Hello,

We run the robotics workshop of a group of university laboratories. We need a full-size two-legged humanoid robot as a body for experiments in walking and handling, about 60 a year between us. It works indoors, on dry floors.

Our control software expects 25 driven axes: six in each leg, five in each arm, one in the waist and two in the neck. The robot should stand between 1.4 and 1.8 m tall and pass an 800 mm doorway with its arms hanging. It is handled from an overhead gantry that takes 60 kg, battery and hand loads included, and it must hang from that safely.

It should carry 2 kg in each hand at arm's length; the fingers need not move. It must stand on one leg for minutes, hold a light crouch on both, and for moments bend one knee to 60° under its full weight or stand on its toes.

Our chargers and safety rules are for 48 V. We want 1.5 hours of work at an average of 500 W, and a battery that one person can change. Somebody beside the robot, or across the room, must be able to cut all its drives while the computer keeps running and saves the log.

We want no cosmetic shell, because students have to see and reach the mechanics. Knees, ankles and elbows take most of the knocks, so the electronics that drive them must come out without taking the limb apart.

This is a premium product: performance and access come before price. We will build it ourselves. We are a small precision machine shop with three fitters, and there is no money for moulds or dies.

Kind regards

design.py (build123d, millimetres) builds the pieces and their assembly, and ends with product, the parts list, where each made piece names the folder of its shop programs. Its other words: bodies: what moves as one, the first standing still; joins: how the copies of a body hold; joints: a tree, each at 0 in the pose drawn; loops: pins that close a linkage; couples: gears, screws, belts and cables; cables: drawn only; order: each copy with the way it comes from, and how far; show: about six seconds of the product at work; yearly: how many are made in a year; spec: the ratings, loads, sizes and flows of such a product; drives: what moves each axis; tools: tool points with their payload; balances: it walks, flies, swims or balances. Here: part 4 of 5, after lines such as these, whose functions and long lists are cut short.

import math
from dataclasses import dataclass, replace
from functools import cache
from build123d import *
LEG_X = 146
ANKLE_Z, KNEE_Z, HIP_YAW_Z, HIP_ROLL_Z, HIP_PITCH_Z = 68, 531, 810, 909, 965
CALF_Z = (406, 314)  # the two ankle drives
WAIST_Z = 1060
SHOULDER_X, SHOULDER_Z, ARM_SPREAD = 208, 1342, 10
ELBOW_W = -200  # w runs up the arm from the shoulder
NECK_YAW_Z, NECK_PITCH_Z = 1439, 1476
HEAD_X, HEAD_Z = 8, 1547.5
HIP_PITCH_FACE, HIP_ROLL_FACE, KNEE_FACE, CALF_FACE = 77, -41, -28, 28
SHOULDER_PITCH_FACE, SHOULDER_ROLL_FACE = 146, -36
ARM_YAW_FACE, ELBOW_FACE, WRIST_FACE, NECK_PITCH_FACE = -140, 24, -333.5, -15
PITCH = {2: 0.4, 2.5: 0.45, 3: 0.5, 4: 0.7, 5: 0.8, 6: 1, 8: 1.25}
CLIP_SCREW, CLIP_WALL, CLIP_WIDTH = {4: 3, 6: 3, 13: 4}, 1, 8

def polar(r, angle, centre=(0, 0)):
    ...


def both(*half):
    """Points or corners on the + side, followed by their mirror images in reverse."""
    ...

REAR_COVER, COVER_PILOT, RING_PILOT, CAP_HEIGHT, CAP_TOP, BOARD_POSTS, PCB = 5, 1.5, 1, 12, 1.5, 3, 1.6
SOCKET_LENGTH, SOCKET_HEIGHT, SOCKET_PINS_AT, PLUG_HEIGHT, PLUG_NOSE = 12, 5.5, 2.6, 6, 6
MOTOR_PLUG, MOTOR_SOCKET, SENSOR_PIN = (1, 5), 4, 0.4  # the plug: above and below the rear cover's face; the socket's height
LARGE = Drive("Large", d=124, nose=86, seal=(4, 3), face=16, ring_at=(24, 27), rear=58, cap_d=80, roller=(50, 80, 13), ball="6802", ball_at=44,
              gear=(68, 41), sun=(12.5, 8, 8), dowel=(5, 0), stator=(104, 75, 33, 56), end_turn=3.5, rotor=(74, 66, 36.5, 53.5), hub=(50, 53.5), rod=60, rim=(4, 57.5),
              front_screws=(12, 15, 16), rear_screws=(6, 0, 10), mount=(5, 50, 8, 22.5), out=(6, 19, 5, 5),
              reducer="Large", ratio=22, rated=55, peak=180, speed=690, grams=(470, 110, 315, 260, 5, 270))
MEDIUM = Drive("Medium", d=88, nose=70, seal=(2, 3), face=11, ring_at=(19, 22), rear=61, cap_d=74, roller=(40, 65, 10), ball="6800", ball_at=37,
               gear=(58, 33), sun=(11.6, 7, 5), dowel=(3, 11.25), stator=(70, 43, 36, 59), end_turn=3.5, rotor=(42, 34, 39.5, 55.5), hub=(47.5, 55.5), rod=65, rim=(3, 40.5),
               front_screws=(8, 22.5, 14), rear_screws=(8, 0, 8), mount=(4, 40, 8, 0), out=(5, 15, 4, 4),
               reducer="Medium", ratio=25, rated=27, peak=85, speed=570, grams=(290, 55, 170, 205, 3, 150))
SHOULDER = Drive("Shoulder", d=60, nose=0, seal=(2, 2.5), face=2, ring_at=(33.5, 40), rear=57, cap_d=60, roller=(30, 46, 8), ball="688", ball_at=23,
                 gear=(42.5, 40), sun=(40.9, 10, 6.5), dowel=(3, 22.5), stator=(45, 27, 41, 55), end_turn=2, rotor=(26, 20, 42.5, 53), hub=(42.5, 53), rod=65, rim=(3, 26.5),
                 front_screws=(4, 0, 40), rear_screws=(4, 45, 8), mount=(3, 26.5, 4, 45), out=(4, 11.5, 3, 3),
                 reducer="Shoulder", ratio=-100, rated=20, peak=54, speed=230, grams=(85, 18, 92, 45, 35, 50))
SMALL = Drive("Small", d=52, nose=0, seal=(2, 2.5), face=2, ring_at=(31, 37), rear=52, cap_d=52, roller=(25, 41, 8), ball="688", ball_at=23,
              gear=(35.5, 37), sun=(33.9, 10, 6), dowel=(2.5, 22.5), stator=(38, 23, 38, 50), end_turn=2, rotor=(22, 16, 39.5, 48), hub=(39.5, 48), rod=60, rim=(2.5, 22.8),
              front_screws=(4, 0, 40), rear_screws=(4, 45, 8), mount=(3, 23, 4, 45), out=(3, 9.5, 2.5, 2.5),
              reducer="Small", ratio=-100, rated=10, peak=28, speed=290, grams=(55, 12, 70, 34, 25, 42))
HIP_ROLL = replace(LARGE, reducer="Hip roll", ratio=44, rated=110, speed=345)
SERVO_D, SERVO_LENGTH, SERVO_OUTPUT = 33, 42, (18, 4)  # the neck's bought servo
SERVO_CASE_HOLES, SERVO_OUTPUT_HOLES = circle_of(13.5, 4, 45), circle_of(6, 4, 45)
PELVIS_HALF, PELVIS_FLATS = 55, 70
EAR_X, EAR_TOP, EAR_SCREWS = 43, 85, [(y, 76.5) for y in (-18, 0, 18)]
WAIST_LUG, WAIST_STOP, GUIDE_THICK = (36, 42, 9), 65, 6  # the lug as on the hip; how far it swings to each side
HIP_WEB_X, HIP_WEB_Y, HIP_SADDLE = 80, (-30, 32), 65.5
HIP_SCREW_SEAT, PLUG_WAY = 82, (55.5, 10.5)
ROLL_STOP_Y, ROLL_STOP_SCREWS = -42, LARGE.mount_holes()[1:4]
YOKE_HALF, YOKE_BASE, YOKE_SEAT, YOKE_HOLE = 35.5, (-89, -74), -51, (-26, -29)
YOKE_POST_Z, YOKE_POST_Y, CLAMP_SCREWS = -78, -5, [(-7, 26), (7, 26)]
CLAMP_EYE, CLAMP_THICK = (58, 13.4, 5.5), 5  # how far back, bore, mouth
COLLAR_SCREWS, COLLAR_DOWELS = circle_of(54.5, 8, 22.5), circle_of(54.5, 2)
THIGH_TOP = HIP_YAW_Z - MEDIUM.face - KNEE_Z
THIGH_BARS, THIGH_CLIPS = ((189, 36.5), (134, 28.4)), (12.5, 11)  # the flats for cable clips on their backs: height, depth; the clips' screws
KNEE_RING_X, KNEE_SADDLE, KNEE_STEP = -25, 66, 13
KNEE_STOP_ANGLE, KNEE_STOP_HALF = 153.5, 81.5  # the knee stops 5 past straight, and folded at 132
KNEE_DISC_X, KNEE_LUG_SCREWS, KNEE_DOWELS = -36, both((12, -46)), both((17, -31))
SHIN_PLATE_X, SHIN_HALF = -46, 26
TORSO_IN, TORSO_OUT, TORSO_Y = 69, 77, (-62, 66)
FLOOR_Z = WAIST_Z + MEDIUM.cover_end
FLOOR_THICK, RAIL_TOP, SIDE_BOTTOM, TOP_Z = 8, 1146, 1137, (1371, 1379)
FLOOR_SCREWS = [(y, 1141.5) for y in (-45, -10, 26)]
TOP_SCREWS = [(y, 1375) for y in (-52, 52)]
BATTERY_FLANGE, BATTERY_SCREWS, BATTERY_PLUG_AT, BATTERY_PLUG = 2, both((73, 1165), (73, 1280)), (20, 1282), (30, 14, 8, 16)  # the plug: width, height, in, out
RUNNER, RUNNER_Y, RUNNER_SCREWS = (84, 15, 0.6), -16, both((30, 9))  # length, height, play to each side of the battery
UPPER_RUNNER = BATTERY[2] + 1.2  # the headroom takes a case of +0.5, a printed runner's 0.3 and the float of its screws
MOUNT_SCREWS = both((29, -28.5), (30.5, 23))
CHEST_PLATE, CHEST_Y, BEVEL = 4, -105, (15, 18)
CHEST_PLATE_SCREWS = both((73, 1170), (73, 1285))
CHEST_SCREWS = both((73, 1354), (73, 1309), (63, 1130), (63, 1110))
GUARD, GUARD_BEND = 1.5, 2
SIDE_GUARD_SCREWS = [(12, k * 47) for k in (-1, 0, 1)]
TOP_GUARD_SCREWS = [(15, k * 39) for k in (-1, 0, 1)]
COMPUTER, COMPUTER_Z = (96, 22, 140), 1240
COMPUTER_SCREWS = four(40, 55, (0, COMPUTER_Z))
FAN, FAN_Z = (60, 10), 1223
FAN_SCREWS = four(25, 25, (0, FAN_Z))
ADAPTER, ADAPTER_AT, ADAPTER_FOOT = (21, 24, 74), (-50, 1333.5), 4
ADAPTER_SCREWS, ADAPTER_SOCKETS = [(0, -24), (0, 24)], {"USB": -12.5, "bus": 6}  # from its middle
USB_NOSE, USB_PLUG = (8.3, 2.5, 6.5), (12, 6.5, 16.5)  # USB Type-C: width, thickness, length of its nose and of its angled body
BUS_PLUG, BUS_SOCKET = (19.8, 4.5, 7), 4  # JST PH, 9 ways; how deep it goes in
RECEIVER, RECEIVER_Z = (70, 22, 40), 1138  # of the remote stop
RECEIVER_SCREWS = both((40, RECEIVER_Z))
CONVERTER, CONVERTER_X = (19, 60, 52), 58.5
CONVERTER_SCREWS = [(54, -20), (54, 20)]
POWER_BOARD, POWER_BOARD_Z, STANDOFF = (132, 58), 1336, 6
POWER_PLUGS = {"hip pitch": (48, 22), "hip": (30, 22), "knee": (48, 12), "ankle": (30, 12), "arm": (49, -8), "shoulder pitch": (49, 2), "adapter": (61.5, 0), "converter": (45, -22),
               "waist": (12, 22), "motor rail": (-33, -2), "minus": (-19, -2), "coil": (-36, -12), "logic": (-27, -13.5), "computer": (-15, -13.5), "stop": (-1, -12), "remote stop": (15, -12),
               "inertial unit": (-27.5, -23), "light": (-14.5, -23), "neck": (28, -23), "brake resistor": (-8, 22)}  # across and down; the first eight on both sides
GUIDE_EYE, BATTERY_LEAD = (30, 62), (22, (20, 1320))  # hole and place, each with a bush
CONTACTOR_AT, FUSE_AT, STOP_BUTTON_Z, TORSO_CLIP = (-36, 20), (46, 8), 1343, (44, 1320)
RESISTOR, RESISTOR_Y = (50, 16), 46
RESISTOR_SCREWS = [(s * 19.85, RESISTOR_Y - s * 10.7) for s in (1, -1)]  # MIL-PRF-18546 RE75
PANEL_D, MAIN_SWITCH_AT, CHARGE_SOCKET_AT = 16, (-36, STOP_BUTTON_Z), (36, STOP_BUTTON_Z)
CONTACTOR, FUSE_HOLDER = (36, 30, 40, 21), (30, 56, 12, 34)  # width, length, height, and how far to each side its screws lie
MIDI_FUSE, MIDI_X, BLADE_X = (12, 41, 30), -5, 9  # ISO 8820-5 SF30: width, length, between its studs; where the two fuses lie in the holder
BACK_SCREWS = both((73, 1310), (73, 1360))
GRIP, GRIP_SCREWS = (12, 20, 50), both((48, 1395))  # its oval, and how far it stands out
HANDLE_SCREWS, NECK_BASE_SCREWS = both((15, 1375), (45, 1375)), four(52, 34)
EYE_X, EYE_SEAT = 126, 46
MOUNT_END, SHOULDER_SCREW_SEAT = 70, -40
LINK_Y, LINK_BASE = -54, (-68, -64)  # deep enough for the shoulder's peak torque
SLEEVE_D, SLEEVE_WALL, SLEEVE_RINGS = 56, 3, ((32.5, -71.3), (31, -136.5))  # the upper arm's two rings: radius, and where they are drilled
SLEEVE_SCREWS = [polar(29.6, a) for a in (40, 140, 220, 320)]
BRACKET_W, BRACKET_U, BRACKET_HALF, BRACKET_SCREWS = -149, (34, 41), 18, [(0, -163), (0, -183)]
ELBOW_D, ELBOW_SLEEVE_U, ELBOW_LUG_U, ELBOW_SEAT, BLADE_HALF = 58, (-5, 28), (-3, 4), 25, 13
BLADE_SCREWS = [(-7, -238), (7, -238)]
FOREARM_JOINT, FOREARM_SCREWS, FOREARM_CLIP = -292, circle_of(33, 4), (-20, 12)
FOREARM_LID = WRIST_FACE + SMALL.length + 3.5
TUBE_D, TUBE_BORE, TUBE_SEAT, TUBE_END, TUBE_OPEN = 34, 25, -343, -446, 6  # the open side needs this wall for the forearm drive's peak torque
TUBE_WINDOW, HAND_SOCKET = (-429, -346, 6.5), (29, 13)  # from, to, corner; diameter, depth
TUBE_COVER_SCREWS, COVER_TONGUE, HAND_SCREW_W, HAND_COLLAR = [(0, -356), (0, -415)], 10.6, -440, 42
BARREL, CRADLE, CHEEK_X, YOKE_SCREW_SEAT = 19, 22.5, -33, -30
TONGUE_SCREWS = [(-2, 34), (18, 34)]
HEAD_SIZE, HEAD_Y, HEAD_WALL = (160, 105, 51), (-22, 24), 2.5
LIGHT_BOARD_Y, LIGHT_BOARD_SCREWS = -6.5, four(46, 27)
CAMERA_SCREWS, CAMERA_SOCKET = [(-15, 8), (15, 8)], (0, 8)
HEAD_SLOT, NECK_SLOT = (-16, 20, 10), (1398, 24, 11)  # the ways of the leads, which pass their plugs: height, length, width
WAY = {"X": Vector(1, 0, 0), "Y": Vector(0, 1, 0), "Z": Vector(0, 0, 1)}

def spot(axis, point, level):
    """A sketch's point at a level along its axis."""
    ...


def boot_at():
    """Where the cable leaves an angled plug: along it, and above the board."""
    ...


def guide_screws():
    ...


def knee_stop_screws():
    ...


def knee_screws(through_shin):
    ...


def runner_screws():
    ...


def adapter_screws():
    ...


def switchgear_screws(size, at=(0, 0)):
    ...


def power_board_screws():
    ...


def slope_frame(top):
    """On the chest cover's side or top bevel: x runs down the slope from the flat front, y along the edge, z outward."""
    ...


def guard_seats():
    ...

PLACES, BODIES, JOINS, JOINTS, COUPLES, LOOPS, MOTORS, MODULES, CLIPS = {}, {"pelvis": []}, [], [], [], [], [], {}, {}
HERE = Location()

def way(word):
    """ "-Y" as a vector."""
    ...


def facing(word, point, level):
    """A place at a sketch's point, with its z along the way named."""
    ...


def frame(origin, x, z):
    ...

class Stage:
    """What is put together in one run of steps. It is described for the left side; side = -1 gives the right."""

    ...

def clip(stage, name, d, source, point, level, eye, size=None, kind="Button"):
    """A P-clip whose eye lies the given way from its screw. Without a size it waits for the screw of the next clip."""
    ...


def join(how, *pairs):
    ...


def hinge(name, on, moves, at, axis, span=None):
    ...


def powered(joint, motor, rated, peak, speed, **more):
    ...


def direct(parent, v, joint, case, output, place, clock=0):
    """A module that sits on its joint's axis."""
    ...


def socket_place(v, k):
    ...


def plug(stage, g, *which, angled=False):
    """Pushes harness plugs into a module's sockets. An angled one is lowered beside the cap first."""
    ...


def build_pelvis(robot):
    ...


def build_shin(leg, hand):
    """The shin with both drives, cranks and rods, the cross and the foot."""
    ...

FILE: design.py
def build_leg(robot, side, hand):
    leg = Stage(hand, f"{hand} hip", Pos(LEG_X, 0, 0), side)
    leg.steps = robot.steps
    hip = leg.aside(hand, origin=Pos(0, 0, HIP_ROLL_Z))
    hip.steps = robot.steps
    hip.put(f"{hand.title()} hip bracket", "+X", 20)
    hip.screws("Cap", "M6x16", "+X", LARGE.output_holes((0, HIP_PITCH_Z - HIP_ROLL_Z)), HIP_SCREW_SEAT - LEG_X)
    # Beyond 16 inward the legs must stand apart or one before the other.
    joint = hinge(f"{hand} hip roll", f"{hand} hip", f"{hand} yoke", hip.point(0, 0, 0), [0, -side, 0], [-20, 45])
    drive = direct(hip, HIP_ROLL, joint, f"{hand} hip", f"{hand} yoke", frame((0, HIP_ROLL_FACE, 0), (1, 0, 0), (0, 1, 0)))
    hip.take(drive, "-Y", 75)
    *others, top = sorted(LARGE.rear_mount_holes(), key=lambda p: p[1])
    hip.screws("Cap", "M4x25", "+Y", others, HIP_WEB_Y[1])
    clip(hip, "hip", 13, "+Y", top, HIP_WEB_Y[1], "-X", "M4x25", "Cap")
    clip(hip, "hip yaw", 6, "+Y", (0, LARGE.clip_at), HIP_ROLL_FACE + LARGE.length, "+X", "M3x8")
    plug(hip, drive, 0, 1, angled=True)
    hip.put(f"{hand.title()} roll stop", "-Y", 25)
    hip.screws("Cap", "M5x16", "-Y", ROLL_STOP_SCREWS, ROLL_STOP_Y + 8)

    body = f"{hand} thigh"
    thigh = leg.aside(f"{hand} upper leg", body, Pos(0, 0, KNEE_Z))
    link = thigh.put(f"{hand.title()} thigh")
    join("press", *((pin, link) for pin in thigh.several("Dowel 4x12", "+Z", COLLAR_DOWELS, THIGH_TOP - 6, 10)))
    (upper, upper_flat), (lower, lower_flat) = THIGH_BARS
    clip(thigh, "thigh", 13, "+Y", (THIGH_CLIPS[0], upper), upper_flat, "-X", "M4x8")
    clip(thigh, "knee", 6, "+Y", (THIGH_CLIPS[1], lower), lower_flat, "+X", "M3x8")
    clip(thigh, "ankle", 6, "+Y", (-THIGH_CLIPS[1], lower), lower_flat, "-X", "M3x8")
    knee = hinge(f"{hand} knee", body, f"{hand} shin", thigh.point(0, 0, 0), [1, 0, 0], [0, 130])
    drive = direct(thigh, LARGE, knee, body, f"{hand} shin", frame((KNEE_FACE, 0, 0), (0, -1, 1), (1, 0, 0)), -45)
    thigh.take(drive, "+X", 70)
    plug(thigh, drive, 1)
    thigh.screws("Cap", "M5x12", "-X", LARGE.mount_holes(), KNEE_FACE + LARGE.face - 5)
    thigh.put("Knee stop", "-X", 15, frame((KNEE_RING_X, 0, 0), (0, *polar(1, KNEE_STOP_ANGLE)), (-1, 0, 0)) * Rot(0, 0, 0 if side > 0 else 180))
    thigh.screws("Cap", "M4x12", "-X", knee_stop_screws(), KNEE_RING_X - 5)
    disc = thigh.put("Knee disc", "-X", 15, body=f"{hand} shin", turn=True)
    join("press", *((pin, disc) for pin in thigh.several("Dowel 6x16", "-X", KNEE_DOWELS, KNEE_DISC_X + 8, 12, f"{hand} shin")))
    thigh.screws("Countersunk", "M6x20", "-X", knee_screws(False), KNEE_DISC_X, f"{hand} shin")
    yaw = hinge(f"{hand} hip yaw", f"{hand} yoke", body, leg.point(0, 0, HIP_YAW_Z), [0, 0, side], [-45, 45])
    unit = thigh.aside(f"{hand} hip yaw unit")
    drive = direct(unit, MEDIUM, yaw, body, f"{hand} yoke", frame((0, 0, HIP_YAW_Z - KNEE_Z), (1, -1, 0), (0, 0, -1)), -45)
    unit.take(drive)
    plug(unit, drive, 1)
    unit.put("Yaw collar", "+Z", 20, Pos(0, 0, THIGH_TOP))
    unit.screws("Cap", "M4x16", "+Z", MEDIUM.mount_holes(), THIGH_TOP + 9)
    thigh.take(unit, "+Z", 75)
    thigh.screws("Cap", "M4x12", "+Z", COLLAR_SCREWS, THIGH_TOP + 4)
    yoke = thigh.aside(hand, f"{hand} yoke", Pos(0, 0, HIP_ROLL_Z - KNEE_Z))
    yoke.steps = thigh.steps
    yoke.put(f"{hand.title()} hip yoke", "+Z", 20)
    yoke.screws("Cap", "M5x25", "+Z", MEDIUM.output_holes(), YOKE_BASE[0] + 5)
    yoke.put("Cable clamp", "+Z", 10, Pos(0, 0, YOKE_BASE[1]))
    yoke.screws("Countersunk", "M3x10", "+Z", CLAMP_SCREWS, YOKE_BASE[1] + CLAMP_THICK)
    for source in ("+X", "-X"):
        yoke.several("Harness post", source, [(YOKE_POST_Y, YOKE_POST_Z)], YOKE_HALF * way(source).X, 10)
        yoke.screws("Button", "M4x6", source, [(YOKE_POST_Y, YOKE_POST_Z)], (YOKE_HALF + 14) * way(source).X)
    thigh.take(build_shin(leg, hand), "-X", 20)
    thigh.screws("Cap", "M6x25", "-X", knee_screws(True), SHIN_PLATE_X + 5, f"{hand} shin")
    thigh.screws("Cap", "M6x12", "-X", KNEE_LUG_SCREWS, SHIN_PLATE_X + 5, f"{hand} shin")
    leg.take(thigh, "-Y", 100)
    hip.screws("Cap", "M6x20", "-Y", LARGE.output_holes(), YOKE_SEAT, f"{hand} yoke")


def adapter_socket(which):
    return Vector(TORSO_OUT + ADAPTER_FOOT, ADAPTER_AT[0], ADAPTER_AT[1] + ADAPTER_SOCKETS[which])


def build_torso(robot):
    g = robot.aside("torso", "torso")
    g.steps = robot.steps
    waist = hinge("waist", "pelvis", "torso", [0, 0, WAIST_Z], [0, 0, 1], [-60, 60])
    unit = g.aside("waist unit")
    drive = direct(unit, MEDIUM, waist, "torso", "pelvis", frame((0, 0, WAIST_Z), (0, 1, 0), (0, 0, 1)), 90)
    unit.take(drive)
    guide = unit.put("Waist cable guide", "-Z", 20, Pos(0, 0, WAIST_Z + MEDIUM.face - GUIDE_THICK))
    join("press", (unit.put("Large cable bush", "+Z", 10, Pos(0, GUIDE_EYE[1], WAIST_Z + MEDIUM.face)), guide))
    unit.screws("Button", "M4x12", "-Z", guide_screws(), WAIST_Z + MEDIUM.face - GUIDE_THICK)
    unit.put("Waist column", "-Z", 15, Pos(0, 0, HIP_PITCH_Z), "pelvis")
    unit.screws("Cap", "M5x25", "-Z", MEDIUM.output_holes(), HIP_PITCH_Z + PELVIS_FLATS + 10, "pelvis")
    plug(unit, drive, 0)
    g.take(unit, "+Y", 110)
    for source in ("+X", "-X"):
        g.screws("Cap", "M5x16", source, [(y, z + HIP_PITCH_Z) for y, z in EAR_SCREWS], (PELVIS_HALF - 5.5) * way(source).X, "pelvis")
    g.put("Torso floor", "+Z", 25)
    g.screws("Cap", "M3x20", "+Z", MEDIUM.rear_mount_holes(), FLOOR_Z + FLOOR_THICK)
    for piece, turn, source in (("24 V converter", 0, "+X"), ("12 V converter", 180, "-X")):
        g.put(piece, source, 30, Rot(0, 0, turn))
    g.screws("Cap", "M3x14", "+Z", both(*CONVERTER_SCREWS), FLOOR_Z + FLOOR_THICK)

    for side, hand in ((1, "left"), (-1, "right")):
        half = Stage(hand, "torso", HERE, side)
        half.steps = robot.steps
        wall = half.aside(f"{hand} torso wall")
        wall.put("Torso side", local=Pos(TORSO_IN if side > 0 else TORSO_OUT, 0, 0))
        shoulder = wall.aside(f"{hand} shoulder unit", origin=Pos(TORSO_OUT, 0, SHOULDER_Z))
        shoulder.put(f"{hand.title()} shoulder mount")
        joint = hinge(f"{hand} shoulder pitch", "torso", f"{hand} shoulder", shoulder.point(0, 0, 0), [1, 0, 0], [-170, 60])
        drive = direct(shoulder, SHOULDER, joint, "torso", f"{hand} shoulder", frame((SHOULDER_PITCH_FACE - TORSO_OUT, 0, 0), (0, 1, 0), (-1, 0, 0)))
        shoulder.take(drive, "-X", 80)
        shoulder.screws("Countersunk", "M3x10", "+X", SHOULDER.mount_holes(), MOUNT_END)
        plug(shoulder, drive, 0)
        shoulder.put("Lifting eye", "+Z", 16, Pos(EYE_X - TORSO_OUT, 0, EYE_SEAT))
        wall.take(shoulder, "+X", 10)
        wall.screws("Cap", "M5x16", "-X", [(y, z + SHOULDER_Z) for y, z in MOUNT_SCREWS], TORSO_IN)
        clip(wall, "torso", 4, "+X", TORSO_CLIP, TORSO_OUT, "+Y", "M3x8")
        for which, level, roll in (("lower", RAIL_TOP, 0), ("upper", UPPER_RUNNER, 180)):
            runner = wall.aside(f"{hand} {which} runner", origin=Pos(0, RUNNER_Y, level) * Rot(roll, 0, 0))
            name = runner.put("Battery runner", turn=True)
            join("press", *((insert, name) for insert in runner.several("Runner insert", "+X", RUNNER_SCREWS, TORSO_IN, 10)))
            wall.take(runner, "-X", 10)
        wall.screws("Cap", "M4x16", "+X", runner_screws(), TORSO_OUT)
        adapter = wall.put("Bus adapter", "-Y", 40, Pos(TORSO_OUT, *ADAPTER_AT), turn=True)
        wall.screws("Cap", "M3x14", "-X", adapter_screws(), TORSO_IN)
        for piece, socket in (("USB plug", "USB"), ("Adapter plug", "bus")):
            join("press", (wall.put(piece, "-X", 20, frame(adapter_socket(socket), (0, 0, 1), (-1, 0, 0))), adapter))  # held by its sprung contacts
        half.take(wall, "+Z", 20)
        half.screws("Cap", "M4x16", "+X", FLOOR_SCREWS, TORSO_OUT)

    top = g.aside("torso lid")
    top.put("Torso top")
    for piece, size, at in (("Contactor", CONTACTOR, CONTACTOR_AT), ("Fuse holder", FUSE_HOLDER, FUSE_AT)):
        top.put(piece, "-Z", 10, Pos(*at, TOP_Z[0]))
        top.screws("Cap", "M4x10", "-Z", switchgear_screws(size, at), TOP_Z[0] - 3)
    top.put("Brake resistor", "-Z", 10, Pos(0, 0, TOP_Z[0]))
    top.screws("Cap", "M3x8", "-Z", RESISTOR_SCREWS, TOP_Z[0] - 2.5, deep=16)
    g.take(top, "+Y", 135)
    for source in ("+X", "-X"):
        g.screws("Cap", "M4x16", source, TOP_SCREWS, TORSO_OUT * way(source).X)

    front, inside = TORSO_Y[0] - CHEST_PLATE, TORSO_Y[0]
    chest = g.aside("chest electronics")
    chest.put("Chest plate")
    chest.put("Computer", "-Y", 10)
    chest.screws("Button", "M3x10", "+Y", COMPUTER_SCREWS, inside)
    chest.put("Fan", "-Y", 10, Pos(0, front - COMPUTER[1], FAN_Z))
    chest.screws("Cap", "M3x12", "-Y", FAN_SCREWS, front - COMPUTER[1] - FAN[1] + 3)
    chest.put("Stop receiver", "-Y", 10)
    chest.screws("Button", "M3x6", "-Y", RECEIVER_SCREWS, front - 2)
    chest.several("Board standoff", "+Y", power_board_screws(), inside, 8)
    chest.put("Power board", "+Y", 10, facing("+Y", (0, POWER_BOARD_Z), inside + STANDOFF))
    chest.screws("Cap", "M3x6", "+Y", power_board_screws(), inside + STANDOFF + PCB)
    g.take(chest, "-Y", 30)
    g.screws("Cap", "M4x10", "-Y", CHEST_PLATE_SCREWS, front)
    cover = g.aside("chest cover with inserts")
    shell = cover.put("Chest cover")
    for place in guard_seats():
        join("press", (cover.put("Threaded insert", Plane(place).z_dir, 8, place), shell))  # all inserts are knurled and set hot
    g.take(cover, "-Y", 45)
    g.screws("Cap", "M4x30", "-Y", [p for p in CHEST_SCREWS if p[1] > FLOOR_Z], CHEST_Y + BEVEL[1])
    g.screws("Cap", "M4x25", "-Y", [p for p in CHEST_SCREWS if p[1] < FLOOR_Z], CHEST_Y + BEVEL[1])
    for piece, side, points in (("Side guard", 1, SIDE_GUARD_SCREWS), ("Side guard", -1, SIDE_GUARD_SCREWS), ("Top guard", 1, TOP_GUARD_SCREWS)):
        slope = Stage(piece, "torso", slope_frame(piece == "Top guard"), side)
        slope.steps = robot.steps
        slope.put(piece, (-0.77, 0, 0.64), 45, turn=True)
        slope.screws("Button", "M3x6", "+Z", points, GUARD)

    back = g.aside("back cover with switches")
    sheet = back.put("Back cover")
    join("press", (back.put("Battery lead bush", "+Y", 8, facing("+Y", BATTERY_LEAD[1], TORSO_Y[1] + GUARD)), sheet))
    back.several("Stop button", "+Y", [(0, STOP_BUTTON_Z)], TORSO_Y[1] + GUARD, 35)
    back.several("Stop button nut", "-Y", [(0, STOP_BUTTON_Z)], TORSO_Y[1], 35)
    back.several("Main switch", "+Y", [MAIN_SWITCH_AT], TORSO_Y[1] + GUARD, 25)
    back.several("Charge socket", "+Y", [CHARGE_SOCKET_AT], TORSO_Y[1] + GUARD, 25)
    back.several("Panel nut", "-Y", [MAIN_SWITCH_AT, CHARGE_SOCKET_AT], TORSO_Y[1], 25)
    g.take(back, "+Y", 40)
    g.screws("Button", "M3x8", "+Y", BACK_SCREWS, TORSO_Y[1] + GUARD)
    handle = g.aside("handle with grip")
    handle.put("Carrying handle")
    handle.put("Handle grip", "+Y", 10, Pos(0, TORSO_Y[1] + 6, GRIP_SCREWS[0][1]))
    handle.screws("Cap", "M5x16", "-Y", GRIP_SCREWS, TORSO_Y[1])
    g.take(handle, "+Y", 10)
    g.screws("Cap", "M4x12", "+Y", HANDLE_SCREWS, TORSO_Y[1] + 6)
    battery = g.put("Battery", "+Y", 130)
    g.screws("Cap", "M4x10", "+Y", BATTERY_SCREWS, TORSO_Y[1] + BATTERY_FLANGE)
    join("press", (g.put("Battery plug", "+Y", 12), battery))  # held by its sprung contacts


def arm_frame():
    return Pos(SHOULDER_X, 0, SHOULDER_Z) * Rot(0, -ARM_SPREAD, 0)


def build_arm(robot, side, hand):
    shoulder_body, upper_body, bracket_body, forearm_body, hand_body = (f"{hand} {link}" for link in ("shoulder", "upper arm", "elbow bracket", "forearm", "hand"))
    shoulder = Stage(hand, shoulder_body, Pos(SHOULDER_X, 0, SHOULDER_Z), side)
    arm = Stage(hand, upper_body, arm_frame(), side)
    shoulder.steps = arm.steps = robot.steps
    shoulder.put(f"{hand.title()} shoulder yoke", "+X", 20)
    shoulder.screws("Cap", "M4x30", "+X", SHOULDER.output_holes(), SHOULDER_SCREW_SEAT, deep=80)
    # The arm comes fully inward only before or behind the hip.
    joint = hinge(f"{hand} shoulder roll", shoulder_body, upper_body, arm.point(0, 0, 0), [0, -side, 0], [-10 - ARM_SPREAD, 150 - ARM_SPREAD])
    drive = direct(shoulder, SHOULDER, joint, shoulder_body, upper_body, frame((0, SHOULDER_ROLL_FACE, 0), (0, 0, 1), (0, 1, 0)), 90 - ARM_SPREAD)
    shoulder.take(drive, "+Y", 70)
    shoulder.screws("Countersunk", "M3x10", "-Y", SHOULDER.mount_holes(), SHOULDER_ROLL_FACE + SHOULDER.face - SLEEVE_WALL)
    plug(shoulder, drive, 0, 1)
    rim, back = (-SHOULDER.clip_at, 0), SHOULDER_ROLL_FACE + SHOULDER.length
    clip(shoulder, "roll out", 4, "+Y", rim, back, "-Z")
    clip(shoulder, "roll in", 4, "+Y", rim, back + 2 * CLIP_WALL, "+Z", "M3x10")

    up, across = arm.direction("+Z"), [side * c for c in arm.direction("-X")]
    upper = arm.aside(f"{hand} upper arm unit")
    upper.put("Upper arm sleeve", turn=True)
    joint = hinge(f"{hand} arm yaw", upper_body, bracket_body, arm.point(0, 0, ARM_YAW_FACE), [side * c for c in up], [-90, 90])
    drive = direct(upper, SMALL, joint, upper_body, bracket_body, Pos(0, 0, ARM_YAW_FACE))
    upper.take(drive, "+Z", 75)
    upper.screws("Countersunk", "M3x10", "-Z", SMALL.mount_holes(), ARM_YAW_FACE + SMALL.face - SLEEVE_WALL)
    plug(upper, drive, 0, 1)
    (flange, high), (ring, low) = SLEEVE_RINGS
    upper.screws("Button", "M3x6", "-Y", [(0, high)], -flange)
    clip(upper, "arm top", 4, "+Y", (0, high), flange, "+X", "M3x8")
    clip(upper, "arm bottom", 4, "-X", (0, low), -ring, "-Y", "M3x6")
    upper.put("Arm link", "+Z", 10)
    upper.screws("Cap", "M3x10", "+Z", SLEEVE_SCREWS, LINK_BASE[1])
    upper.put("Elbow bracket", "-Z", 15, body=bracket_body, turn=True)
    upper.screws("Cap", "M3x12", "-Z", SMALL.output_holes(), BRACKET_W + 3.5, bracket_body)
    upper.screws("Cap", "M3x6", "+X", BRACKET_SCREWS, BRACKET_U[1], bracket_body)
    arm.take(upper, "-Y", 80)
    arm.screws("Cap", "M4x20", "-Y", SHOULDER.output_holes(), LINK_Y + 4.5)

    elbow = arm.aside(f"{hand} elbow unit", forearm_body)
    elbow.put("Elbow sleeve", turn=True)
    joint = hinge(f"{hand} elbow", bracket_body, forearm_body, arm.point(0, 0, ELBOW_W), across, [0, 120])
    drive = direct(elbow, SMALL, joint, forearm_body, bracket_body, frame((ELBOW_FACE, 0, ELBOW_W), (0, 0, 1), (-1, 0, 0)), 90)
    elbow.take(drive, "-X", 40)
    elbow.screws("Cap", "M3x10", "+X", SMALL.mount_holes((0, ELBOW_W)), ELBOW_SEAT)
    plug(elbow, drive, 0, 1)
    clip(elbow, "elbow", 4, "+Y", (ELBOW_SEAT, ELBOW_W), ELBOW_D / 2, "-X", "M3x6")
    arm.take(elbow, "-X", 25)
    arm.screws("Cap", "M3x20", "+X", SMALL.output_holes((0, ELBOW_W)), BRACKET_U[1] - 3, bracket_body)

    fore = arm.aside(f"{hand} forearm unit", forearm_body)
    fore.put("Forearm sleeve", turn=True)
    joint = hinge(f"{hand} forearm roll", forearm_body, hand_body, arm.point(0, 0, WRIST_FACE), [side * c for c in up], [-90, 90])
    drive = direct(fore, SMALL, joint, forearm_body, hand_body, frame((0, 0, WRIST_FACE), (0, 1, 0), (0, 0, 1)), 90)
    fore.take(drive, "+Z", 50)
    fore.screws("Countersunk", "M3x10", "-Z", SMALL.mount_holes(), WRIST_FACE + SMALL.face - SLEEVE_WALL)
    fore.put("Forearm link", "+Z", 30, turn=True)
    fore.screws("Cap", "M3x8", "+Z", FOREARM_SCREWS, FOREARM_JOINT + 3, deep=60)
    plug(fore, drive, 0)
    clip(fore, "forearm", 4, "+Z", FOREARM_CLIP, FOREARM_LID, (-2, 1, 0), "M3x5")
    fore.body = hand_body
    fore.put("Forearm tube", "-Z", 12, turn=True)
    fore.screws("Cap", "M3x16", "-Z", SMALL.output_holes(), TUBE_SEAT)
    for piece, points, insert_at, head_at, size, source in (("Forearm cover", TUBE_COVER_SCREWS, COVER_TONGUE, TUBE_D / 2, "M3x10", "+X"),
                                                           ("Hand", [(0, HAND_SCREW_W)], HAND_SOCKET[0] / 2 - 0.4, HAND_COLLAR / 2 - 3.5, "M3x8", "-Z")):
        printed = fore.aside(f"{hand} {piece.lower()} with inserts")
        name = printed.put(piece, turn=True)
        for face in ("+Y", "-Y"):
            join("press", *((insert, name) for insert in printed.several("Threaded insert", face, points, insert_at * way(face).Y, 10)))
        fore.take(printed, source, 30)
        for face in ("+Y", "-Y"):
            fore.screws("Button", size, face, points, head_at * way(face).Y)
    arm.take(fore, "-Z", 25)
    arm.screws("Cap", "M4x12", "+X", BLADE_SCREWS, ELBOW_LUG_U[1], forearm_body)


def servo(stage, joint, case, output, place, source):
    names = stage.step([stage.copy("Neck servo", place, case), stage.copy("Neck servo output", place, output)], source, 60)
    powered(joint, names, 1.7, 5, 170)


def build_head(robot):
    base = robot.aside("neck base unit", "torso")
    hood = base.put("Neck base")
    servo(base, hinge("neck yaw", "torso", "neck", [0, 0, NECK_YAW_Z], [0, 0, 1], [-60, 60]), "torso", "neck", facing("-Z", (0, 0), NECK_YAW_Z), "-Z")
    base.screws("Countersunk", "M2.5x8", "+Z", SERVO_CASE_HOLES, NECK_YAW_Z - SERVO_OUTPUT[1] + 3)
    join("glue", (base.put("Loudspeaker", "-Y", 30, Pos(0, -22, 1393)), hood))
    robot.take(base, "+Z", 10)
    robot.screws("Cap", "M4x10", "+Z", NECK_BASE_SCREWS, TOP_Z[1] + 3, "torso")
    neck = robot.aside("neck", "neck", Pos(0, 0, NECK_PITCH_Z))
    neck.steps = robot.steps
    neck.put("Neck yoke", "+Z", 10)
    neck.screws("Cap", "M3x12", "+Z", SERVO_OUTPUT_HOLES, YOKE_SCREW_SEAT)
    barrel = neck.aside("neck pitch unit", "head")
    barrel.put("Head bracket")
    servo(barrel, hinge("neck pitch", "neck", "head", [0, 0, NECK_PITCH_Z], [1, 0, 0], [-30, 30]), "head", "neck", facing("+X", (0, 0), NECK_PITCH_FACE), "+X")
    barrel.screws("Countersunk", "M2.5x8", "-X", SERVO_CASE_HOLES, NECK_PITCH_FACE + SERVO_OUTPUT[1] - 3)
    neck.take(barrel, "+X", 40)
    neck.screws("Cap", "M3x16", "-X", SERVO_OUTPUT_HOLES, NECK_PITCH_FACE - 10)
    head = robot.aside("head unit", "head", Pos(HEAD_X, 0, HEAD_Z))
    shell = head.put("Head shell")
    join("press", *((insert, shell) for insert in head.several("Threaded insert", "-Y", LIGHT_BOARD_SCREWS, LIGHT_BOARD_Y, 8)))
    camera = head.put("Depth camera", "-Y", 50)
    head.screws("Cap", "M3x8", "+Y", CAMERA_SCREWS, HEAD_Y[1])
    join("press", (head.several("USB plug", "+Y", [CAMERA_SOCKET], HEAD_Y[1] - HEAD_WALL, 12)[0], camera))
    head.put("Light board", "-Y", 20, facing("-Y", (0, 0), LIGHT_BOARD_Y))
    head.screws("Cap", "M3x6", "-Y", LIGHT_BOARD_SCREWS, LIGHT_BOARD_Y - PCB)
    ring = head.put("Light ring", "-Y", 10)
    join("glue", (ring, shell), (head.put("Face panel", "-Y", 10), ring))
    robot.take(head, "+Z", 35)
    neck.screws("Cap", "M4x20", "+Y", TONGUE_SCREWS, 17, "head")


ROBOT = Stage("robot", "pelvis")
build_pelvis(ROBOT)
build_leg(ROBOT, 1, "left")
build_leg(ROBOT, -1, "right")
build_torso(ROBOT)
build_arm(ROBOT, 1, "left")
build_arm(ROBOT, -1, "right")
build_head(ROBOT)

# ---------------------------------------------------------------- the harness
#
# Rails
#   48 V battery (13S4P, 20 Ah, 100 A peak), through one keyed plug. The main switch works its protection board; the charge socket (54.6 V, 4 A) goes to its charge port.
#     -> 7.5 A fuse -> power board, logic side -> 5 A fuse -> 12 V converter; 1 A slow fuse -> supervisor and both stop channels, of which the first feeds the contactor's coil and the precharge
#     -> 60 A fuse -> contactor -> power board, motor side, 40 A at most for minutes; a fuse for every branch, 5 A for the 24 V converter
#   24 V, 5 A, from the left converter: 3 A fuse -> both neck servos
#   12 V, 10 A, from the right converter: 7 A fuse -> computer (40 W) and fan (2 W); 1 A fuse -> light board (2 W), inertial unit (1 W) and stop receiver (1 W)
#   5 V from the computer's USB: both bus adapters and the depth camera
# Stop circuit: two channels, each through one contact of the stop button and one of the radio stop's receiver. Either of them, or the supervisor on the power board, drops the contactor
#   and so cuts all 25 drives; the computer stays on. The supervisor reads both channels, the coil and the rail, and reports them on the waist's bus; it opens when the computer falls silent.
#   Letting the button out starts nothing: that takes a fresh command or the receiver's start contact, and is refused if the channels disagreed or the rail has not fallen (a welded contact).
# Precharge: 22 ohm fills the motor side (3 mF) to 90 % in 0.2 s, and only then does the supervisor close the contactor; after 0.3 s without that it switches the resistor off.
#   The driver boards sleep below 35 V, and wake 0.6 s later.
# Braking: above 56 V a chopper, which lives on the motor side, switches the 3.3 ohm resistor across it (1 kW; 1250 J in 5 s), also with the contactor open.
# Drives: each module's stator and its thermistor are plugged into the driver board under its cap, which also reads both encoder discs.
#   There are no brakes. Each branch carries 48 V and a CAN pair from the power board, one cable to a plug, and feeds two leg drives at most:
#   legs, 2.5 mm2 in PTFE and plugs of 40 A: hip pitch (16 A, 25 A fuse); hip roll, then hip yaw (22.5 A, 30 A fuse); knee (16 A, 25 A fuse); upper, then lower ankle drive (13 A, 20 A fuse);
#   waist, 1.5 mm2 and a plug of 40 A (6.5 A, 15 A fuse); arms, 0.75 mm2 and plugs of 15 A, one 10 A fuse for each arm: shoulder pitch; shoulder roll, then arm yaw, elbow and forearm roll.
#   These are the currents at rated torque and speed. A large drive's driver holds it to 30 A from the bus, which is peak torque up to half speed; the hip's branch then takes 40 A, for a second.
# The bus adapters join the computer to the eight CAN buses at the power board. Each bus has 120 ohm at its two far ends: the solder jumper is closed on the driver boards of hip pitch and hip yaw,
#   knee and lower ankle drive, shoulder pitch and forearm roll, and of the waist, whose bus has its other end on the power board; the neck's ends in the inertial unit and the pitch servo.
# The loudspeaker hangs on the computer.
# The sockets of legs and waist on the power board are alike, pin for pin, and so are those of the arms; every other plug there has a size of its own. All are plugged before the chest plate is screwed on.
# Each cable is held in a P-clip before and after a joint, so that no plug takes its flexing; between them lies slack for the whole range, inside the depth of the carrying handle.

CABLES = []


def cable(d, *points, finish="black rubber"):
    CABLES.append({"d": d, "finish": finish, "through": list(points)})


def via(stage, body, point, heading):
    return [body, stage.point(*point), stage.direction(heading)]


def lying(stage, body, *points):
    return [via(stage, body, *point) for point in points]


def in_clip(stage, name, heading, side=None):
    body, eye = CLIPS[name, side or stage.side]
    return [body, [round(c, 3) for c in eye], stage.direction(heading)]


def strand(k, side, *points):
    """One of three cables that lie together along these points: at the back (0), or on the outer (1) or inner (2) side of where they run down."""
    across, up = polar(3.5, 90 - 120 * k)
    for body, point, heading in points:
        aside = WAY["Y"].cross(-Vector(heading)).normalized()
        yield [body, [round(c, 3) for c in Vector(point) + aside * across * side + Vector(heading).cross(aside) * -up], heading]

def at_plug(name, k, leaving):
    """Where a cable meets a module's plug: at its end, or on the boot of an angled one."""
    g = MODULES[name]
    end, (along, top) = Plane(g.origin * socket_place(g.drive, g.ends[k])), boot_at()
    point, heading = ((along, 0, top), end.z_dir) if g.drive is HIP_ROLL else ((SOCKET_LENGTH + g.drive.board.plug, 0, SOCKET_HEIGHT / 2), end.x_dir)
    return [g.body, [round(c, 3) for c in end.from_local_coords(point)], [round(c * (1 if leaving else -1), 6) for c in heading]]


def wire_motors():
    """Three phases and the thermistor's pair, from the end winding to the motor's plug."""
    for g in MODULES.values():
        v = g.drive
        under = v.cover_end - MOTOR_PLUG[1]
        for (x, row), d, colour in zip(v.board.lead_pads, (2, 2, 2, 1.2) if v.planetary else (1.4, 1.4, 1.4, 1), ("red", "yellow", "blue", "white")):
            if v.planetary:
                way = [((x, math.sqrt((v.winding + 2.5) ** 2 - x**2), v.stator[3]), (0, -1, 0.8)), ((x, row + 4.5, under + 1), (0, -1, 0.2))]
            else:
                way = [((x, math.sqrt(v.winding**2 - x**2), z), "+Z") for z in (v.stator[3], under)]
            cable(d, *(via(g, g.body, *point) for point in way), finish=f"{colour} plastic")


def on_board(name, side=1):
    """Where a plug stands on the power board."""
    x, down = POWER_PLUGS[name]
    return (side * x, TORSO_Y[0] + STANDOFF + PCB, POWER_BOARD_Z - down)


def from_computer(x):
    return [((x, -76, 1310), "+Z"), ((x, -64, 1332), (0, 0.5, 1)), ((x, -60, 1359), "+Z"), ((x, -57, 1366), (0, 1, 1)), ((x, -50, 1369), "+Y")]


def down_the_side(start, x, y, level):
    """From a plug of the power board over the battery, and down the cable way beside it to the floor."""
    return [(start, "+Y"), ((x - 12, y - 26, level), (0.25, 1, 0)), ((x, y, level - 27), "-Z"), ((x, y, FLOOR_Z + 2), "-Z")]


def wire_leg(side, hand):
    world, leg = (Stage("", "", origin, side) for origin in (HERE, Pos(LEG_X, 0, 0)))
    hip, yoke, thigh, shin = (f"{hand} {link}" for link in ("hip", "yoke", "thigh", "shin"))

    def to_the_waist(name, x, y, level, angle):
        eye = polar(9.3, angle, (0, GUIDE_EYE[1]))
        return lying(world, "torso", *down_the_side(on_board(name), x, y, level), ((x / 2 + 4, (y + eye[1]) / 2 + 6, 1098), (-1, 0.3, -0.4)), ((*eye, WAIST_Z + 8), "-Z"))

    # The waist's slack hangs flat behind the pelvis; that of the hip's pitch arches over the bracket; the roll needs none, as the cables pass over its axis.
    to_the_hip = [*lying(world, "pelvis", ((28, 78, 1028), (0.7, 1, -1)), ((25, 106, 988), (-0.4, 0.1, -1)), ((23, 91, 947), (0.8, -1, -1))), in_clip(world, "pelvis", "+X"),
                  *lying(world, "pelvis", ((90, 88, 974), (0.4, -0.1, 1))), *lying(world, hip, ((120, 60, 997), (0.8, -1, -0.3))), in_clip(world, "hip", "-Z")]
    to_the_thigh = [*lying(leg, hip, ((-3, 47, 905), (0.1, 0.15, -1))), via(leg, yoke, (0, CLAMP_EYE[0], HIP_ROLL_Z + YOKE_BASE[1] + CLAMP_THICK / 2), (0, 0.2, -1)),
                    *lying(leg, thigh, ((0, 79, 785), "-Z")), in_clip(leg, "thigh", "-Z")]

    cable(6, *to_the_waist("hip pitch", 65.7, 45, 1325, 67.5), *lying(world, "pelvis", ((4, 91, 1046), (0.1, 1, -0.25)), ((7, 111, 1024), (0.2, 0, -1)), ((10, 91, 1003), (0, -1, -0.2))),
          in_clip(world, f"{hand} hip pitch", (0, -0.2, -1), 1), at_plug(f"{hand} hip pitch", 0, False))
    cable(6, *to_the_waist("hip", 65.7, 38, 1318, 22.5), *strand(0, side, *to_the_hip), *lying(leg, hip, ((-12, 63, 926), (-0.7, 0.5, -1)), ((-30, 63, 913), (-1, -0.5, -0.4))),
          at_plug(f"{hand} hip roll", 1, False))
    cable(6, at_plug(f"{hand} hip roll", 0, True), *lying(leg, hip, ((46, 57, 916), (0.3, 1, 1)), ((52, 61, 949), (-0.1, -0.5, 1)), ((31, 43, 968), (-1, -0.4, 0)), ((14, 38, 960), (-0.9, -0.1, -1))),
          in_clip(leg, "hip yaw", "-Z"), *strand(0, side, *to_the_thigh),
          *lying(leg, thigh, ((-7, 48, 699), (-0.8, 0, -1)), ((-26, 48, 691), (-1, 0, 0.1)), ((-48, 46, 709), (-0.3, -0.1, 1)), ((-45, 42, 728), (0.7, -0.4, 1))), at_plug(f"{hand} hip yaw", 1, False))
    cable(6, *to_the_waist("knee", 59.3, 45, 1325, -22.5), *strand(1, side, *to_the_hip, *to_the_thigh), in_clip(leg, "knee", "-Z"),
          *lying(leg, thigh, ((35, 48, 591), (0.1, 0.2, -1)), ((41, 68, 520), (0.1, 0, -1)), ((42, 59, 499), (0, -1, -0.9)), ((42, 46, 494), "-Y")), at_plug(f"{hand} knee", 1, False))
    cable(6, *to_the_waist("ankle", 59.3, 38, 1318, -67.5), *strand(2, side, *to_the_hip, *to_the_thigh), in_clip(leg, "ankle", "-Z"),
          *lying(leg, thigh, ((-41, 22, 599), (-0.2, -0.3, -1)), ((-60, 4, KNEE_Z), (0, -0.1, -1))), in_clip(leg, "shin", (0, -1, -1)),  # over the knee's axis
          *lying(leg, shin, ((-46, -36, 455), (0.6, -0.9, -1))), at_plug(f"{hand} upper crank", 1, False))
    cable(6, at_plug(f"{hand} upper crank", 0, True), via(leg, shin, (37, CALF_FACE - MEDIUM.board_at - PCB - SOCKET_HEIGHT / 2, sum(CALF_Z) / 2), "-Z"), at_plug(f"{hand} lower crank", 0, False))


def wire_side(side, hand):
    world, arm, pivot = (Stage("", "", origin, side) for origin in (HERE, arm_frame(), Pos(SHOULDER_X, 0, SHOULDER_Z)))
    shoulder, upper, bracket, forearm = (f"{hand} {link}" for link in ("shoulder", "upper arm", "elbow bracket", "forearm"))

    def inside(*points):
        return lying(world, "torso", *points)

    # The slack of the shoulder's pitch hangs under its mount, and that of its roll lies on the drive's cap; the elbow needs little, as the cable passes over its axis.
    cable(4, *inside((on_board("arm"), "+Y"), ((59, -19, 1344), (-0.1, 1, 0)), ((62, 12, 1344), (0.2, 1, 0)), ((71, 42, 1342), (1, 0.9, -0.5)), ((80, 49, 1331), (0.2, 0.4, -1))), in_clip(world, "torso", "-Z"),
          *inside(((110, 47, 1277), (1, -0.1, 0))), *lying(pivot, shoulder, ((-59, 43, -20), (0.4, 0, 1))), in_clip(pivot, "roll in", "+X"),
          *lying(pivot, shoulder, ((32, 44, 37), (0, -0.1, 1)), ((15, 37, 56), (-1, -0.3, 0.1)), ((4, 34, 52), (-1, -0.2, -1))), at_plug(f"{hand} shoulder roll", 0, False))
    round_the_wall = [((*polar(10, angle, (66.5, 42)), SHOULDER_Z + 1), (*polar(1, angle - 90), 0)) for angle in (180, 135, 90)]
    cable(3, *inside((on_board("shoulder pitch"), "+Y"), ((56, -8, 1337), (0.1, 1, 0.1)), *round_the_wall), at_plug(f"{hand} shoulder pitch", 0, False))
    cable(4, at_plug(f"{hand} shoulder roll", 1, True), *lying(pivot, shoulder, ((-4, 34, -52), (-1, 0.2, -1)), ((-18, 37, -56), (-1, 0.2, 0.2)), ((-43, 41, -25), "+Z"), ((-38, 41, -12), (1, 0, 1))),
          in_clip(pivot, "roll out", "+X"), *lying(arm, upper, ((22, 41, -23), (0.4, -0.1, -1))), in_clip(arm, "arm top", "-Z"),
          *lying(arm, upper, ((28, 30, -93), (1, -0.2, -0.2)), ((56, 13, -83), (0.1, -1, 0.6)), ((51, 3, -77), (-1, -0.7, 0.4))), at_plug(f"{hand} arm yaw", 0, False))
    cable(4, at_plug(f"{hand} arm yaw", 1, True), *lying(arm, upper, ((-53, -1, -81), (-0.8, -0.2, -1)), ((-56, -3, -95), (0.2, -0.1, -1))), in_clip(arm, "arm bottom", "-Z"),
          *lying(arm, bracket, ((-66, 8, -182), (-0.1, 0.8, -1))), *lying(arm, forearm, ((-38, 44, -229), (0.9, 0.3, -1)), ((-22, 34, -252), (0.1, -1, -0.7))),
          in_clip(arm, "forearm", (-1, -2, 0)), *lying(arm, forearm, ((-36, 3, -253), (-1, -0.7, 1))), at_plug(f"{hand} elbow", 1, False))
    cable(4, at_plug(f"{hand} elbow", 0, True), *lying(arm, forearm, ((-39, 4, -148), (0.3, 1, 1)), ((-35, 17, -144), (0.4, 1, -0.2)), ((-3, 29, -172), (1, 0.1, -0.9))), in_clip(arm, "elbow", "-Z"),
          *lying(arm, forearm, ((5, 57, -249), (-0.3, 0.2, -1)), ((1, 52, -265), (-0.2, -1, -1))), at_plug(f"{hand} forearm roll", 0, False))

    cable(4, *inside((on_board("converter"), "+Y"), ((55, -19, 1342), (0.5, 1, -0.4)), ((66, 22, 1328), (0.1, 1, -0.3)), ((66, 50, 1299), "-Z"), ((65.7, 52, FLOOR_Z), "-Z"), ((66, 50, 1113), (-0.2, -0.4, -1)),
                     ((CONVERTER_X, CONVERTER[1] / 2, 1098), "-Y")))
    buses, usb = adapter_socket("bus") - (BUS_PLUG[2] - BUS_SOCKET, 0, 0), adapter_socket("USB") + (2.5 - USB_PLUG[2], USB_PLUG[1] / 2, 0)
    cable(1.3, *inside((on_board("adapter"), "+Y"), ((58, -43, 1337), "+Y"), ((64, -36, 1338), "+X"), ((71, -42, 1339), (0.1, -1, 0)), (buses, "+X")))  # flat, nine wires
    cable(3, *inside(*from_computer(20), ((38, -32, 1346), (0.9, 0.4, -1)), ((53, -31, 1330), (1, -0.3, -0.8)), (usb, "-Y")))


def wire_torso():
    world = Stage("", "")
    fuse_z, contactor_z = TOP_Z[0] - FUSE_HOLDER[2], TOP_Z[0] - CONTACTOR[2] - 5

    def run(d, *points, finish="black rubber"):
        cable(d, *(via(world, p[2] if len(p) > 2 else "torso", *p[:2]) for p in points), finish=finish)

    def fuse_stud(k):
        return (FUSE_AT[0] + MIDI_X - 4, FUSE_AT[1] + k * MIDI_FUSE[2] / 2, fuse_z - 4)

    def contactor_stud(k, across=0):
        return (CONTACTOR_AT[0] + across, CONTACTOR_AT[1] + 8 * k, contactor_z)

    def from_battery(across, up):
        """Out of the battery's plug, and in through the bush of the back cover."""
        (x, low), (_, high), back = BATTERY_PLUG_AT, BATTERY_LEAD[1], TORSO_Y[1]
        end = back + BATTERY_FLANGE + BATTERY_PLUG[3]
        turn = [(polar((high - low) / 2 + up, angle - 90, (end, (low + high) / 2)), polar(1, angle)) for angle in range(0, 181, 45)]
        return [*(((x + across, *point), (0, *heading)) for point, heading in turn), ((x + across, back - 4, high + up), "-Y")]

    run(6, *from_battery(3.5, -2), ((17, 28, 1343), (0.5, -0.5, 1)), (fuse_stud(1), "+X"), finish="red plastic")
    run(6, *from_battery(-3.5, -2), ((0, -5, 1322), (-0.3, -1, 0.2)), (on_board("minus"), "-Y"))
    for (x, z), d, depth, across in ((MAIN_SWITCH_AT, 2, 20, -2), (CHARGE_SOCKET_AT, 3, 12, 2)):
        run(d, *from_battery(across, 4.5), ((0.8 * x, 40, 1322 + 8 * (x > 0)), (x, -10, 20)), ((x, TORSO_Y[1] + GUARD - depth, z), (0, 1, 0.6)))
    run(6, (fuse_stud(-1), "-X"), ((0, 15, 1335), (-1, 0.7, -0.6)), (contactor_stud(1, 3), "-X"), finish="red plastic")
    run(3, ((FUSE_AT[0] + BLADE_X, FUSE_AT[1] - FUSE_HOLDER[1] / 2, fuse_z + 4), "-Y"), ((34, -36, 1368), (-1, 0, 0.2)), ((-10, -37, 1350), (-1, -0.3, -0.4)), (on_board("logic"), "-Y"), finish="red plastic")
    run(6, (contactor_stud(-1), "-Y"), ((-35, -4, 1326), "-Y"), (on_board("motor rail"), "-Y"), finish="red plastic")
    run(4, (on_board("brake resistor"), "+Y"), ((6, 15, 1326), (0.2, 1, 0.5)), ((16, 42, TOP_Z[0] - RESISTOR[1]), "+Z"))
    run(4, (on_board("stop"), "+Y"), ((0, TORSO_Y[1] + GUARD - 30, STOP_BUTTON_Z), "+Y"))
    run(3, ((33, -76, RECEIVER_Z + RECEIVER[2] / 2), (1, 0, 0.6)), ((52, -75, 1180), "+Z"), ((51, -71, 1299), "+Z"), ((40, -71, 1318), (-1, 0.1, 0.4)), *from_computer(25)[1:],
        ((24, -26, 1367), (-0.3, 1, -0.4)), ((19, -19, 1356), "-Z"), ((16, -30, 1348), "-Y"), (on_board("remote stop"), "-Y"))
    run(3, (on_board("coil"), "+Y"), ((-36, CONTACTOR_AT[1] - 15, 1352), "+Y"))
    run(3, *from_computer(-25), ((-24, -26, 1367), (0.3, 1, -0.4)), ((-19, -19, 1357), "-Z"), ((-16, -30, 1349), "-Y"), (on_board("computer"), "-Y"))
    run(2, ((0, -93, FAN_Z + FAN[0] / 2), "+Z"), ((0, -88, 1270), (0, 1, 1)))
    run(4.5, *down_the_side(on_board("waist"), 59.3, 53, 1317)[:3], ((61, 57, 1153), (-0.2, 0, -1)), ((46, 58, 1138), (-1, 0.1, -0.2)), ((11, 61, 1138), (-1, -0.5, -0.3)), at_plug("waist", 0, False)[1:])
    run(4, (on_board("inertial unit"), "+Y"), ((-30, 3, 1326), (-0.2, 1, -0.4)), ((-52, 42, 1309), (-0.6, 1, -0.4)), ((-59, 52, 1291), (-0.1, 0, -1)), ((-59.3, 53, FLOOR_Z), "-Z"),
        ((0, GUIDE_EYE[1], WAIST_Z + 8), "-Z"), ((-2, 108, 995), "-Z", "pelvis"), (CLIPS["inertial unit", 1][1], "-Z", "pelvis"), ((0, 45, 890), (0, -1, -0.3), "pelvis"), ((0, 21, 890), "-Y", "pelvis"))
    run(3, (on_board("neck"), "+Y"), ((0, -8, 1375), (0, 0.4, 1)), ((0, 0, NECK_YAW_Z - SERVO_LENGTH), "+Z"))
    for x, colour in ((-0.8, "red"), (0.8, "black")):
        run(1.2, *from_computer(x - 6), ((x - 6, -30, 1366), "+Y"), ((x, -8, 1380), "+Z"), ((x, -17, 1392), "-Y"), ((x, -22, 1392), "-Y"), finish=f"{colour} plastic")

    def up_the_neck(x):
        return [((x, 8, 1375), (0, 0.5, 1)), ((x, 30, NECK_SLOT[0]), "+Y"), ((x, 46, NECK_SLOT[0]), "+Y"), ((x + 4, 60, 1418), "+Z"), ((x + 4, 62, 1438), (0, 0.4, 1))]

    run(3, (on_board("neck"), "+Y"), *up_the_neck(3.2), ((34, 96, 1474), (1, -0.1, 0.4), "neck"), ((42, 12, 1476), "-Y", "head"), ((27, 0, NECK_PITCH_Z), "-X", "head"))
    run(3, (on_board("light"), "+Y"), *up_the_neck(0), ((8, 92, 1486), "+Z", "neck"), ((HEAD_X, HEAD_Y[1], HEAD_Z + HEAD_SLOT[0]), "-Y", "head"), ((HEAD_X, LIGHT_BOARD_Y, HEAD_Z - 22), (0, -1, -0.5), "head"))
    run(2.8, *from_computer(-12), ((-12, -30, 1366), "+Y"), *up_the_neck(-3.2), ((0, 92, 1490), "+Z", "neck"),
        ((HEAD_X, HEAD_Y[1] - HEAD_WALL + USB_PLUG[2] - 2.5, HEAD_Z + CAMERA_SOCKET[1] - USB_PLUG[1] / 2), "+Z", "head"))


wire_motors()
for limbs in ((1, "left"), (-1, "right")):
    wire_leg(*limbs)
    wire_side(*limbs)
wire_torso()

# ---------------------------------------------------------------- the pieces

GREY, DARK, LIGHT = "#6a686c anodised aluminium", "#3c3b3e anodised aluminium", "#8e8c90 anodised aluminium"
STRONG, PLAIN, SHEET, SHAFT = "aluminium 7075-T6", "aluminium 6061-T6", "aluminium 5052-H32", "alloy steel 42CrMo4"


def made(name, material, finish):
    return {name: {"folder": name.lower().replace(" ", "_"), "material": material, "finish": finish}}


def bought(name, title, grams, finish="black plastic", material="steel", threads=(), **more):
    return {name: {"bought": title, "grams": grams, "finish": finish, "material": material, **({"threads": list(threads)} if threads else {}), **more}}


def tapped(m, points, axis, a, b, male=False, pitch=None):
    return [{"male": male, "d": m, "pitch": pitch or PITCH[m], "from": list(spot(axis, p, a)), "to": list(spot(axis, p, b))} for p in points]


def reducer_pieces(v):
    _, _, ring, carrier, sun, _ = v.grams
    title = f"{'two-stage planetary' if v.planetary else 'cup-type strain wave'} reducer {v.d}, {abs(v.ratio)}:1"
    threads = tapped(v.out[2], v.carrier_holes, "Z", v.flange_end, v.flange_end + v.carrier_grip + 1)
    return {**bought(f"{v.reducer} reducer ring", title, ring, "blackened steel"), **bought(f"{v.reducer} reducer input", title, sun, "steel"),
            **bought(f"{v.reducer} reducer output", title, carrier, "steel", threads=threads)}


def drive_pieces(v):
    size, (stator, magnets, *_, roller) = v.name, v.grams
    torque = round(v.peak / abs(v.ratio) / (0.9 if v.planetary else 0.7), 2)
    motor = f"frameless torque motor {v.stator[0]} x {v.stator[3] - v.stator[2]}, 48 V, {torque} N m peak, with thermistor"
    bearing = "sealed crossed roller bearing {} x {} x {}".format(*v.roller)
    return {
        **made(f"{size} housing", STRONG, DARK), **made(f"{size} front cover", STRONG, LIGHT if v is LARGE else DARK), **made(f"{size} rear cover", STRONG, GREY),
        **made(f"{size} cap", PLAIN, GREY), **made(f"{size} output flange", STRONG, GREY), **made(f"{size} rotor shaft", SHAFT, "blackened steel"),
        **bought(f"{size} stator", motor, stator, "copper"), **bought(f"{size} magnet rotor", motor, magnets, "steel"), **reducer_pieces(v),
        **bought(f"{size} roller bearing outer ring", bearing, round(0.55 * roller), "steel"), **bought(f"{size} roller bearing inner ring", bearing, round(0.45 * roller), "steel"),
        **bought(f"{size} output seal", f"shaft seal {v.flange_d} x {v.seal_d} x {v.seal[1]}", round(v.seal_d / 20), "black rubber", "rubber NBR"),
    }
